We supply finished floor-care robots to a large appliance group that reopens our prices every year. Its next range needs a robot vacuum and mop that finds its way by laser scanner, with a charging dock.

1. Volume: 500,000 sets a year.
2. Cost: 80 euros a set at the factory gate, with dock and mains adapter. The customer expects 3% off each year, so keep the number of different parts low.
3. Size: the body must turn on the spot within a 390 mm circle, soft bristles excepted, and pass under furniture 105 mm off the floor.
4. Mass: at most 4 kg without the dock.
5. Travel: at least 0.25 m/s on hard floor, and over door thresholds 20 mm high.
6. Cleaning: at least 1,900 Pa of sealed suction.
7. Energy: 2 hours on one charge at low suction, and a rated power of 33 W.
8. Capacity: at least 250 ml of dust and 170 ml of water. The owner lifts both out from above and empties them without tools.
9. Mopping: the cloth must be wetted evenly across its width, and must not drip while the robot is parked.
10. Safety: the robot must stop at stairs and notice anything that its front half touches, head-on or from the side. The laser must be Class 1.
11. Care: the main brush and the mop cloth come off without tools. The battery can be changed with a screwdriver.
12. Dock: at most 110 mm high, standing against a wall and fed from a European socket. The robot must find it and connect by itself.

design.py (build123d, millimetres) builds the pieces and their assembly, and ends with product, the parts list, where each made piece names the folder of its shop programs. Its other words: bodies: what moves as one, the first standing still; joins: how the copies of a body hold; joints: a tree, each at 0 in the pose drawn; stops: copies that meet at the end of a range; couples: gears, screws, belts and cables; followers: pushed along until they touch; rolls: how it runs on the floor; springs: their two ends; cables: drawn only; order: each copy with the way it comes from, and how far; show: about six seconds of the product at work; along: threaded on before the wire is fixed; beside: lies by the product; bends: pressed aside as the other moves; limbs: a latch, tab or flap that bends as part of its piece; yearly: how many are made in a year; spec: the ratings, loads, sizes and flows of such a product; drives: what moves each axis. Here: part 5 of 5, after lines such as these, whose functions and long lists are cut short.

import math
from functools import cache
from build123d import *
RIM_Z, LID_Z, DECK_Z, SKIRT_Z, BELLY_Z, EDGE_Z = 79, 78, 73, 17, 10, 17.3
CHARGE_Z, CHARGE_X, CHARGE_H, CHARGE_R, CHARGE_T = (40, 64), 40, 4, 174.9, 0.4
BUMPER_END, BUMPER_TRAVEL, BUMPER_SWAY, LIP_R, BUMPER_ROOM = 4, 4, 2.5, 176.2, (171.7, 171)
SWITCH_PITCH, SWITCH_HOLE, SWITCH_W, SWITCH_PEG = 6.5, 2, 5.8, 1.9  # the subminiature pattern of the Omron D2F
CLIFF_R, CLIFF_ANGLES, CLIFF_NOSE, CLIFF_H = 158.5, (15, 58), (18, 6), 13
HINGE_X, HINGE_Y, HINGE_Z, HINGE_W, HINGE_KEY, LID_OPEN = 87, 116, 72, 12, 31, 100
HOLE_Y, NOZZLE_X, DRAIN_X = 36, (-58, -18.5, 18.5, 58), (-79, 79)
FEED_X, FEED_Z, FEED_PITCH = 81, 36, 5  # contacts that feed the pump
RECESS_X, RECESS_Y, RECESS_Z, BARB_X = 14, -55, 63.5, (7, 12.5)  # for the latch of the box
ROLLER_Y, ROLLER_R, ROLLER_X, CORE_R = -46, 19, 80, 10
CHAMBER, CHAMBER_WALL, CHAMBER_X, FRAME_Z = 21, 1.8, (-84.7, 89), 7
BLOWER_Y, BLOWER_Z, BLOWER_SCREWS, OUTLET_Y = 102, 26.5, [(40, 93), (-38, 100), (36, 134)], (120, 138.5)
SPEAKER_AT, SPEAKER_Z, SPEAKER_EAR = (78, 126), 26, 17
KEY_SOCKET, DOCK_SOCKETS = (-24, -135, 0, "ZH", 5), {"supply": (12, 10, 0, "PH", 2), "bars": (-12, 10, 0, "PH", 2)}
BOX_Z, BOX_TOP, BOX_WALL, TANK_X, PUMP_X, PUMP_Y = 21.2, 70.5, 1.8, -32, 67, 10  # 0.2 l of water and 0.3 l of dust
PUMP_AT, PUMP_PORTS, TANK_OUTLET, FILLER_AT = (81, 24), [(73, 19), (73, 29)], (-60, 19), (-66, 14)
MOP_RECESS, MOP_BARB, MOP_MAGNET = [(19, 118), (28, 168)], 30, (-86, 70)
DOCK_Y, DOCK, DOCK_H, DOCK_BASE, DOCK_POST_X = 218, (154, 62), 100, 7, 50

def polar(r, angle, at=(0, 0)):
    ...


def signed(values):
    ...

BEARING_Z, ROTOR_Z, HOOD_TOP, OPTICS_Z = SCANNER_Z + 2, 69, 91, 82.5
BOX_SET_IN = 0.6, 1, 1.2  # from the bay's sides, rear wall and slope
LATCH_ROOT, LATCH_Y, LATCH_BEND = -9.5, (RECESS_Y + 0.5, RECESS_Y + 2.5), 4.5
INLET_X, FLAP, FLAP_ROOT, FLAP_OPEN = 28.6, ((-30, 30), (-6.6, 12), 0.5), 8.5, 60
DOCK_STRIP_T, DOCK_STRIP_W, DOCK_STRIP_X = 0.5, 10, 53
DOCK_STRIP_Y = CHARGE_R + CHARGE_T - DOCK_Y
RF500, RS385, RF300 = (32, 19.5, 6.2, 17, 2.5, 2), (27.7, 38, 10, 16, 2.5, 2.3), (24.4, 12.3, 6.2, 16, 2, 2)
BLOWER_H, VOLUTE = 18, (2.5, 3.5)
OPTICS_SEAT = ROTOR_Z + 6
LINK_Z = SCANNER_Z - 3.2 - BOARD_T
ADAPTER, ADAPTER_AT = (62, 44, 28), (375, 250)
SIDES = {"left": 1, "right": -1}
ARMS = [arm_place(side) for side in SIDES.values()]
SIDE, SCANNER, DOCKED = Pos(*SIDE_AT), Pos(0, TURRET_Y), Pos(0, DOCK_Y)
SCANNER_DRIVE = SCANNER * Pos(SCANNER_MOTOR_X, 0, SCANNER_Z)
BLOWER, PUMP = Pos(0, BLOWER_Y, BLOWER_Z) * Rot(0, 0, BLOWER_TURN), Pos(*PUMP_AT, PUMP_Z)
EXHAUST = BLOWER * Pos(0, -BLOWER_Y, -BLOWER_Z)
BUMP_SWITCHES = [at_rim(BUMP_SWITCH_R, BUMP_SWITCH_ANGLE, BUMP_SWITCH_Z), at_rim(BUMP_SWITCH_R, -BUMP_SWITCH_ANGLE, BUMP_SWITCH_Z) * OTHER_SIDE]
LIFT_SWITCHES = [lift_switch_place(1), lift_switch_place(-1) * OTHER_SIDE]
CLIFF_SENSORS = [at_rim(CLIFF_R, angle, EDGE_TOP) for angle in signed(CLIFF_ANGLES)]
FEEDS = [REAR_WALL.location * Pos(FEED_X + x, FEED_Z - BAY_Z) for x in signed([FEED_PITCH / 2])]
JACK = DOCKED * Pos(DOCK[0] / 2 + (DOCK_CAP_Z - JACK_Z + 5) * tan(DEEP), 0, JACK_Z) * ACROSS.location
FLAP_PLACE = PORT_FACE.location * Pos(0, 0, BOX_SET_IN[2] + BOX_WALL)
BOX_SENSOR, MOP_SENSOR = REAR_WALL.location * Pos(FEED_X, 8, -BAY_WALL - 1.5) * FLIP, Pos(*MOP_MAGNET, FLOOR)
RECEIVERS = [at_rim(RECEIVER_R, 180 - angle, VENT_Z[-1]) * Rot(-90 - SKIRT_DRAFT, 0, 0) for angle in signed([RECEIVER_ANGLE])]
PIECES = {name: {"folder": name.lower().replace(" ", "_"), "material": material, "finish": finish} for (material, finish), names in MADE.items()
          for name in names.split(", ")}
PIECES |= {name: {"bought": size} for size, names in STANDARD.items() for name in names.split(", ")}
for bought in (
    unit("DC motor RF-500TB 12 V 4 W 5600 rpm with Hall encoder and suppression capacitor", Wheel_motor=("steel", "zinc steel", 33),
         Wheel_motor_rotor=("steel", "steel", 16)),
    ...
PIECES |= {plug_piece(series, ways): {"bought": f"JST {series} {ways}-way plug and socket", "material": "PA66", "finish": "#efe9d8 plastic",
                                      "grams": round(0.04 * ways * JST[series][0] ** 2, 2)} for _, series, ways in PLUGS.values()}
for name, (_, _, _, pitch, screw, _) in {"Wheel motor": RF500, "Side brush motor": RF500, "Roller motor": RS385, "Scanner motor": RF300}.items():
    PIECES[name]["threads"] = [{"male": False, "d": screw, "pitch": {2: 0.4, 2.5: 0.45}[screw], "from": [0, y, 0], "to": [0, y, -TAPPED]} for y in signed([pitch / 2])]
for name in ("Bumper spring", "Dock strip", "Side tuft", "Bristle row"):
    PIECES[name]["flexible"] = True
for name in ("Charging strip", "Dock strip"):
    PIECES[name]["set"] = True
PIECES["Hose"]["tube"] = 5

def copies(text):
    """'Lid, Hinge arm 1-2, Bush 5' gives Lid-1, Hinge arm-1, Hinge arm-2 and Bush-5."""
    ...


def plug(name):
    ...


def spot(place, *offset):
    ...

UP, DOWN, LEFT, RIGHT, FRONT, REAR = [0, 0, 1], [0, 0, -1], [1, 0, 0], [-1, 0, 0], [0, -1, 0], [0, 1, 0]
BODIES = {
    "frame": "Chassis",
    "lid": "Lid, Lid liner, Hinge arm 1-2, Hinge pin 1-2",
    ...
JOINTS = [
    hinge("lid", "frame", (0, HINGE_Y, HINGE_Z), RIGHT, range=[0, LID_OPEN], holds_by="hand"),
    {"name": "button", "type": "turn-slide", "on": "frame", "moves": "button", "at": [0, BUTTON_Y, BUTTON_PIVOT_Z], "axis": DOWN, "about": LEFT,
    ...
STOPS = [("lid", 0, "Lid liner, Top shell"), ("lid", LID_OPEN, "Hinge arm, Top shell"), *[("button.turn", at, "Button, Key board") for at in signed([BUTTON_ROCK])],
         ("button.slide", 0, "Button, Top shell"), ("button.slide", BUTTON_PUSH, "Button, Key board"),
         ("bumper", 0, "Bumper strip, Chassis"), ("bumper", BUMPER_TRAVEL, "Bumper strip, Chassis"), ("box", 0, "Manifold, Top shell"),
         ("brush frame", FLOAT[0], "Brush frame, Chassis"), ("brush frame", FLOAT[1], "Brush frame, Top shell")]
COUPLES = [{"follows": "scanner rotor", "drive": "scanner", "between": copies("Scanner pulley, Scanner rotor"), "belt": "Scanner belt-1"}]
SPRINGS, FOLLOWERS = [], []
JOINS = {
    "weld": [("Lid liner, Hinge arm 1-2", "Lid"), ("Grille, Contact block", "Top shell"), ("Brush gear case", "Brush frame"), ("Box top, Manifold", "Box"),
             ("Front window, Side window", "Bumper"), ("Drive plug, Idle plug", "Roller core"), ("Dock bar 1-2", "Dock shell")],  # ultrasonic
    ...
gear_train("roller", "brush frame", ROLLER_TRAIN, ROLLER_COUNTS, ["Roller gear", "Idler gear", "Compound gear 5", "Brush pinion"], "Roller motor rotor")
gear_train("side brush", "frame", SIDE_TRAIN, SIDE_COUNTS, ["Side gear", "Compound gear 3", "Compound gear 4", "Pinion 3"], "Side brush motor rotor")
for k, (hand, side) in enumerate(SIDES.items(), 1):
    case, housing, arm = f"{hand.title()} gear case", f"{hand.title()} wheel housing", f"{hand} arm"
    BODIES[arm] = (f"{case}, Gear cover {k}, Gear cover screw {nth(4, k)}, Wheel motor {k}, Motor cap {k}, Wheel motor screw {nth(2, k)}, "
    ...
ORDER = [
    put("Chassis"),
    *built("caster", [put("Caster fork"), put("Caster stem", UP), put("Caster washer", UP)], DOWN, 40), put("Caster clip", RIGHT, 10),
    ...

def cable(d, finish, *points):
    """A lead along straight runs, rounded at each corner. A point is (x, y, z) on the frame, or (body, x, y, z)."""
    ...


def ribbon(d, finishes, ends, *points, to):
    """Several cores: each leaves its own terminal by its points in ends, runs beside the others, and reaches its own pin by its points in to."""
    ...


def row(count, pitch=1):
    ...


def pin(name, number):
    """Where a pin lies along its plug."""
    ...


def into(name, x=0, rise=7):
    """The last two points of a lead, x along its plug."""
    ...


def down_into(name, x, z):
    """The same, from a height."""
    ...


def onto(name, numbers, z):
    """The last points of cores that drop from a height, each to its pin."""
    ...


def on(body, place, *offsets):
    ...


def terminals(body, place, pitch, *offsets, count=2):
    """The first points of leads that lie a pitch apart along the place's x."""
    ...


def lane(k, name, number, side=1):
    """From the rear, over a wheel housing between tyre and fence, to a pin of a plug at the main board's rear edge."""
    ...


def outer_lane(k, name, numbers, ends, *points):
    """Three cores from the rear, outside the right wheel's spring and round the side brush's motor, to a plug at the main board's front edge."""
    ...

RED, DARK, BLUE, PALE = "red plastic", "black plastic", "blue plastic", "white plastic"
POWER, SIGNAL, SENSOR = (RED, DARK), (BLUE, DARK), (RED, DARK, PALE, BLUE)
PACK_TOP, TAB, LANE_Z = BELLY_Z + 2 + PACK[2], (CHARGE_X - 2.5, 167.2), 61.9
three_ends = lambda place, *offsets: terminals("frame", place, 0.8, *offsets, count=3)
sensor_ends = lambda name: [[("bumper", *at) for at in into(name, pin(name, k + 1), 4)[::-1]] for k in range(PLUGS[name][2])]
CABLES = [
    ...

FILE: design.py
    *ribbon(0.8, SENSOR, sensor_ends("wall sensor"), (-157, -27, 63.9), (-157, -4, 57), (-157, -4, 46), (-156, -34, 46), (-155, -44, 56), (-149, -62, 55.8), (-124, -96, 55.8),
            (-92, -128, 55.8), (-66, -146, 55.8), (-44, -152.5, 55.8), (-9, -152.5, 55.8), to=onto("bumper", (1, 2, 3, 5), 55.8)),
    *outer_lane(0, "mop", (1, 2, 3), three_ends(MOP_SENSOR, (0, 0, 2.5), (0, 0, 8)), (*MOP_MAGNET, 46), (-112, 72, 54), (-140, 66, 58)),
    *outer_lane(1, "rear", (1, 2, 3), three_ends(RECEIVERS[1], (0, 0, 5), (0, -5, 6)), *[(*polar(164, angle), 62) for angle in (118, 130, 142, 154)]),
    *outer_lane(2, "rear", (4, 5, 6), three_ends(RECEIVERS[0], (0, 0, 5), (0, -5, 6)), *[(*polar(165, angle), 68) for angle in range(72, 160, 14)]),
    cable(0.8, RED, *on("frame", BOX_SENSOR, (2, 0, 2.5), (2, 0, 6), (2.5, -10, 6), (2.5, -10, 3.3))),
    *[cable(0.8, finish, *on("frame", BOX_SENSOR, (-2 * k, 0, 2.5), (-2 * k, 0, 9 + k)), (90, 64 + k, 44), (108, 61 + k, LANE_Z), *lane(2 + k, "bay", 3 + k))
      for k, finish in enumerate((DARK, PALE))],
    *ribbon(1.4, POWER, terminals("frame", JACK, 3, (0, 0, -13), (0, 0, -19)), (58, DOCK_Y + 12, 28), (30, DOCK_Y + 14, 52), to=onto("supply", (1, 2), 66)),
]
for k, (feed, finish, x) in enumerate(zip(FEEDS, POWER, signed([1]))):
    scanner_tab, strip_tab = (0.3 * RF300[0] * x, -1, -RF300[1] - 1.5), (-DOCK_STRIP_X + 2.8, DOCK_Y + DOCK_STRIP_Y + 3.8, CHARGE_Z[k])
    CABLES += [
        cable(1.2, finish, *on("frame", feed, (0, 0, -7), (0, 0, -12 - 2 * k)), (88, 61 + 2 * k, 48), (106, 58 + 2 * k, LANE_Z), *lane(k, "bay", k + 1)),
        cable(1, finish, *on("frame", SCANNER_DRIVE, scanner_tab, (scanner_tab[0], -17 - x, scanner_tab[2])),
              *on("frame", SCANNER, (30, -16 - x, LINK_Z + 0.8), (9, -16 - x, LINK_Z + 0.8))),
        cable(1.2, finish, *on("frame", Pos(SPEAKER_AT[0] - 2 + x, SPEAKER_AT[1]), (0, 0, SPEAKER_Z + 7), (0, 0, 45.5), (0, -50, 45.5)),
              (108, 66, LANE_Z + 1.3 * k), *lane(4 + k, "speaker", k + 1)),
        cable(1, finish, *on("box", feed * Pos(0, 0, BOX_SET_IN[1]), (0, 0, 4.5), (0, 0, 8.5)), *on("box", PUMP * Pos(x * FEED_PITCH / 2, 0), (0, 14.5, 24), (0, 9.6, 24))),
        cable(1, finish, *on("scanner", SCANNER, (x, 7.3, ROTOR_Z - 1), (x, 7.3, OPTICS_SEAT))),
        cable(1.4, finish, strip_tab, (strip_tab[0], DOCK_Y - 16, strip_tab[2]), *into("bars", pin("bars", k + 1), 12)),
    ]
CABLES += [cable(0.8, finish, *on("scanner", SCANNER * Pos(x, 0), (0, 24.4, ROTOR_Z - 2.8), (0, 21, ROTOR_Z - 2.8), (0, 21, OPTICS_SEAT + 0.8), (0, 17, OPTICS_SEAT + 0.8)))
           for x, finish in zip(row(3, 0.9), SENSOR)]
for k, (hand, s) in enumerate(SIDES.items()):
    switch_ends = lambda place, out: terminals("frame", place, 5.08, (-2.54, 4, SWITCH_W / 2), (-2.54, out, SWITCH_W / 2))
    cliff_ends = lambda place: terminals("frame", place, 1, (0, 0, CLIFF_H), (0, 0, CLIFF_H + 7), count=4)
    CABLES += [
        # the motor's leads rise before the housing, and slacken as the arm drops
        *[cable(0.8, finish, *on(f"{hand} arm", ARMS[k], (-11.5, off * s, -22), (-23.8 + off, off * s, -22)), (s * 106.5, -78.4 + off, 58.6 - off),
                (67, -78.4 + off, 58.6 - off) if s > 0 else (-84, -92 + off, 58.6 - off), *down_into(f"{hand} wheel", pin(f"{hand} wheel", n), 58.6 - off))
          for n, (finish, off) in enumerate(zip((*SENSOR, PALE), row(5, -0.85)), 1)],
        *ribbon(0.9, SIGNAL, switch_ends(LIFT_SWITCHES[k], 9), (s * 134, -22, 66), (s * 131, -36, 66.6), (s * 116, -66, 58),
                *([(69, -72, 55.4)] if s > 0 else [(-112, -80, 57), (-84, -88, 55.4)]), to=onto(f"{hand} wheel", (6, 7), 55.4)),
        *ribbon(0.8, SENSOR, cliff_ends(CLIFF_SENSORS[k]), spot(CLIFF_SENSORS[k], 0, 0, 37), to=onto(f"{hand} rim", (1, 2, 3, 4), 57.3)),
        *ribbon(0.8, SENSOR, cliff_ends(CLIFF_SENSORS[2 + k]), spot(CLIFF_SENSORS[2 + k], 0, 0, 37),
                *([(120, -68, 56.5), (62, -68, 53), (61, -112, 53), (54, -130, 56)] if s > 0 else [spot(CLIFF_SENSORS[2 + k], -2, 12, 37), (-68, -145.4, 57.4), (-56, -149, 58.6)]),
                to=onto(f"{hand} rim", (1, 2, 3, 5), 58.6)),
        *ribbon(0.9, SIGNAL, switch_ends(BUMP_SWITCHES[k], 8.5), (s * 75, -136, 46), (s * 64, -147, 55.6), (s * 46, -146.5, 56.2), to=onto(f"{hand} rim", (6, 2), 56.2)),
    ]
# The adapter's lead runs in a loose arch along the wall
ARCH = [(*spot(JACK, 0, 0, 19), 1, 0, 0), (129, 248, 37, 3, 1.5, 1), (167, 250, 46, 3, 0, 1), (200, 250, 56, 1, 0, 0), (266, 250, 48, 3, 0, -1),
        (ADAPTER_AT[0] - ADAPTER[0] / 2, ADAPTER_AT[1], ADAPTER[2] / 2, 1, 0, 0)]
CABLES.append({"d": 2.6, "finish": PALE, "through": [["frame", list(p[:3]), list(p[3:])] for p in ARCH]})

product = {
    "name": "Robot vacuum and mop with laser scanner and charging dock",
    "yearly": 500000,
    "pieces": PIECES,
    "bodies": {name: copies(text) for name, text in BODIES.items()},
    "joins": [[copy, copies(other)[0], how] for how, pairs in JOINS.items() for text, other in pairs for copy in copies(text)],
    "joints": JOINTS,
    "stops": [{"joint": joint, "at": at, "between": copies(text)} for joint, at, text in STOPS],
    "couples": COUPLES,
    "springs": SPRINGS,
    "followers": FOLLOWERS,
    "limbs": [{"name": "latch", "of": "Box top-1", "box": [[LATCH_ROOT + 0.1, RECESS_Y - 2, RECESS_Z], [RECESS_X, -47.5, DECK_Z]],
               "at": [LATCH_ROOT, sum(LATCH_Y) / 2, BOX_TOP - 3], "axis": UP, "range": [0, LATCH_BEND]},
              {"name": "flap", "of": "Inlet flap-1", "box": [[-40, -10, -1], [40, FLAP_ROOT, 2]], "at": spot(FLAP_PLACE, 0, FLAP_ROOT, FLAP[2]), "axis": LEFT,
               "range": [0, FLAP_OPEN]}],
    "bends": [copies(text) for text in ("Bumper spring, Bumper", "Key dome 1, Button", "Key dome 2, Button", "Inlet duct, Brush frame")],
    "drives": [
        *[{"joint": f"{hand} wheel", "by": copies(f"Wheel motor {k}, Wheel motor rotor {k}"), "rated": 0.1, "peak": 0.6, "speed": 480}
          for k, hand in enumerate(SIDES, 1)],
        {"joint": "roller", "by": copies("Roller motor, Roller motor rotor"), "rated": 0.05, "peak": 0.2, "speed": 7200},
        {"joint": "side brush", "by": copies("Side brush motor, Side brush motor rotor"), "rated": 0.04, "peak": 0.2, "speed": 960},
        {"joint": "scanner", "by": copies("Scanner motor, Scanner motor rotor"), "rated": 0.003, "peak": 0.01, "speed": 1800},
        {"joint": "blower", "by": copies("Blower, Blower impeller"), "rated": 0.009, "peak": 0.015, "speed": 120000},
        {"joint": "pump", "by": copies("Pump, Pump rotor"), "rated": 0.02, "peak": 0.04, "speed": 360},
    ],
    "rolls": {"along": FRONT, "wheels": [["left wheel", "Tyre-1"], ["right wheel", "Tyre-2"], ["caster roller", "Caster roller-1"]]},
    "beside": copies("Dock base, Dock shell, Dock top, Dock lamp, Dock bar 1-2, Dock strip 1-2, Dock board, Dock board screw 1-2, Dock screw 1-2, "
                     "Dock foot 1-4, Jack, Jack nut, Barrel plug, Adapter, " + ", ".join(map(plug, DOCK_SOCKETS))),
    "cables": CABLES,
    "order": ORDER,
    "show": [
        {"move": {"lid": LID_OPEN}, "seconds": 1},
        {"move": {"lid": 0}, "seconds": 1},
        {"move": {"roll": 300, "scanner": 1440, "side brush": 1080, "roller": 2160, "blower": 3600, "pump": 720}, "seconds": 3.6, "steady": True},
        {"move": {"bumper": BUMPER_TRAVEL}, "seconds": 0.2},
        {"move": {"bumper": 0}, "seconds": 0.2},
    ],
    "spec": {"size": [None, None, DOCK_H], "grams": 3600, "volts": 14.8, "watts": 33, "run_hours": 2,  # grams: without the dock; hours: at low suction
             "flows": [{"of": "air", "in": [0, ROLLER_Y + 14, FRAME_Z + 1], "out": spot(EXHAUST, -85, sum(OUTLET_Y) / 2, BLOWER_Z + BLOWER_H / 2), "bore": 8,
                        "open": {"flap": FLAP_OPEN}},
                       {"of": "water", "in": [*FILLER_AT, BOX_TOP - 10], "out": [NOZZLE_X[0], HOLE_Y, BELLY_Z + 2], "bore": 1}]},
}
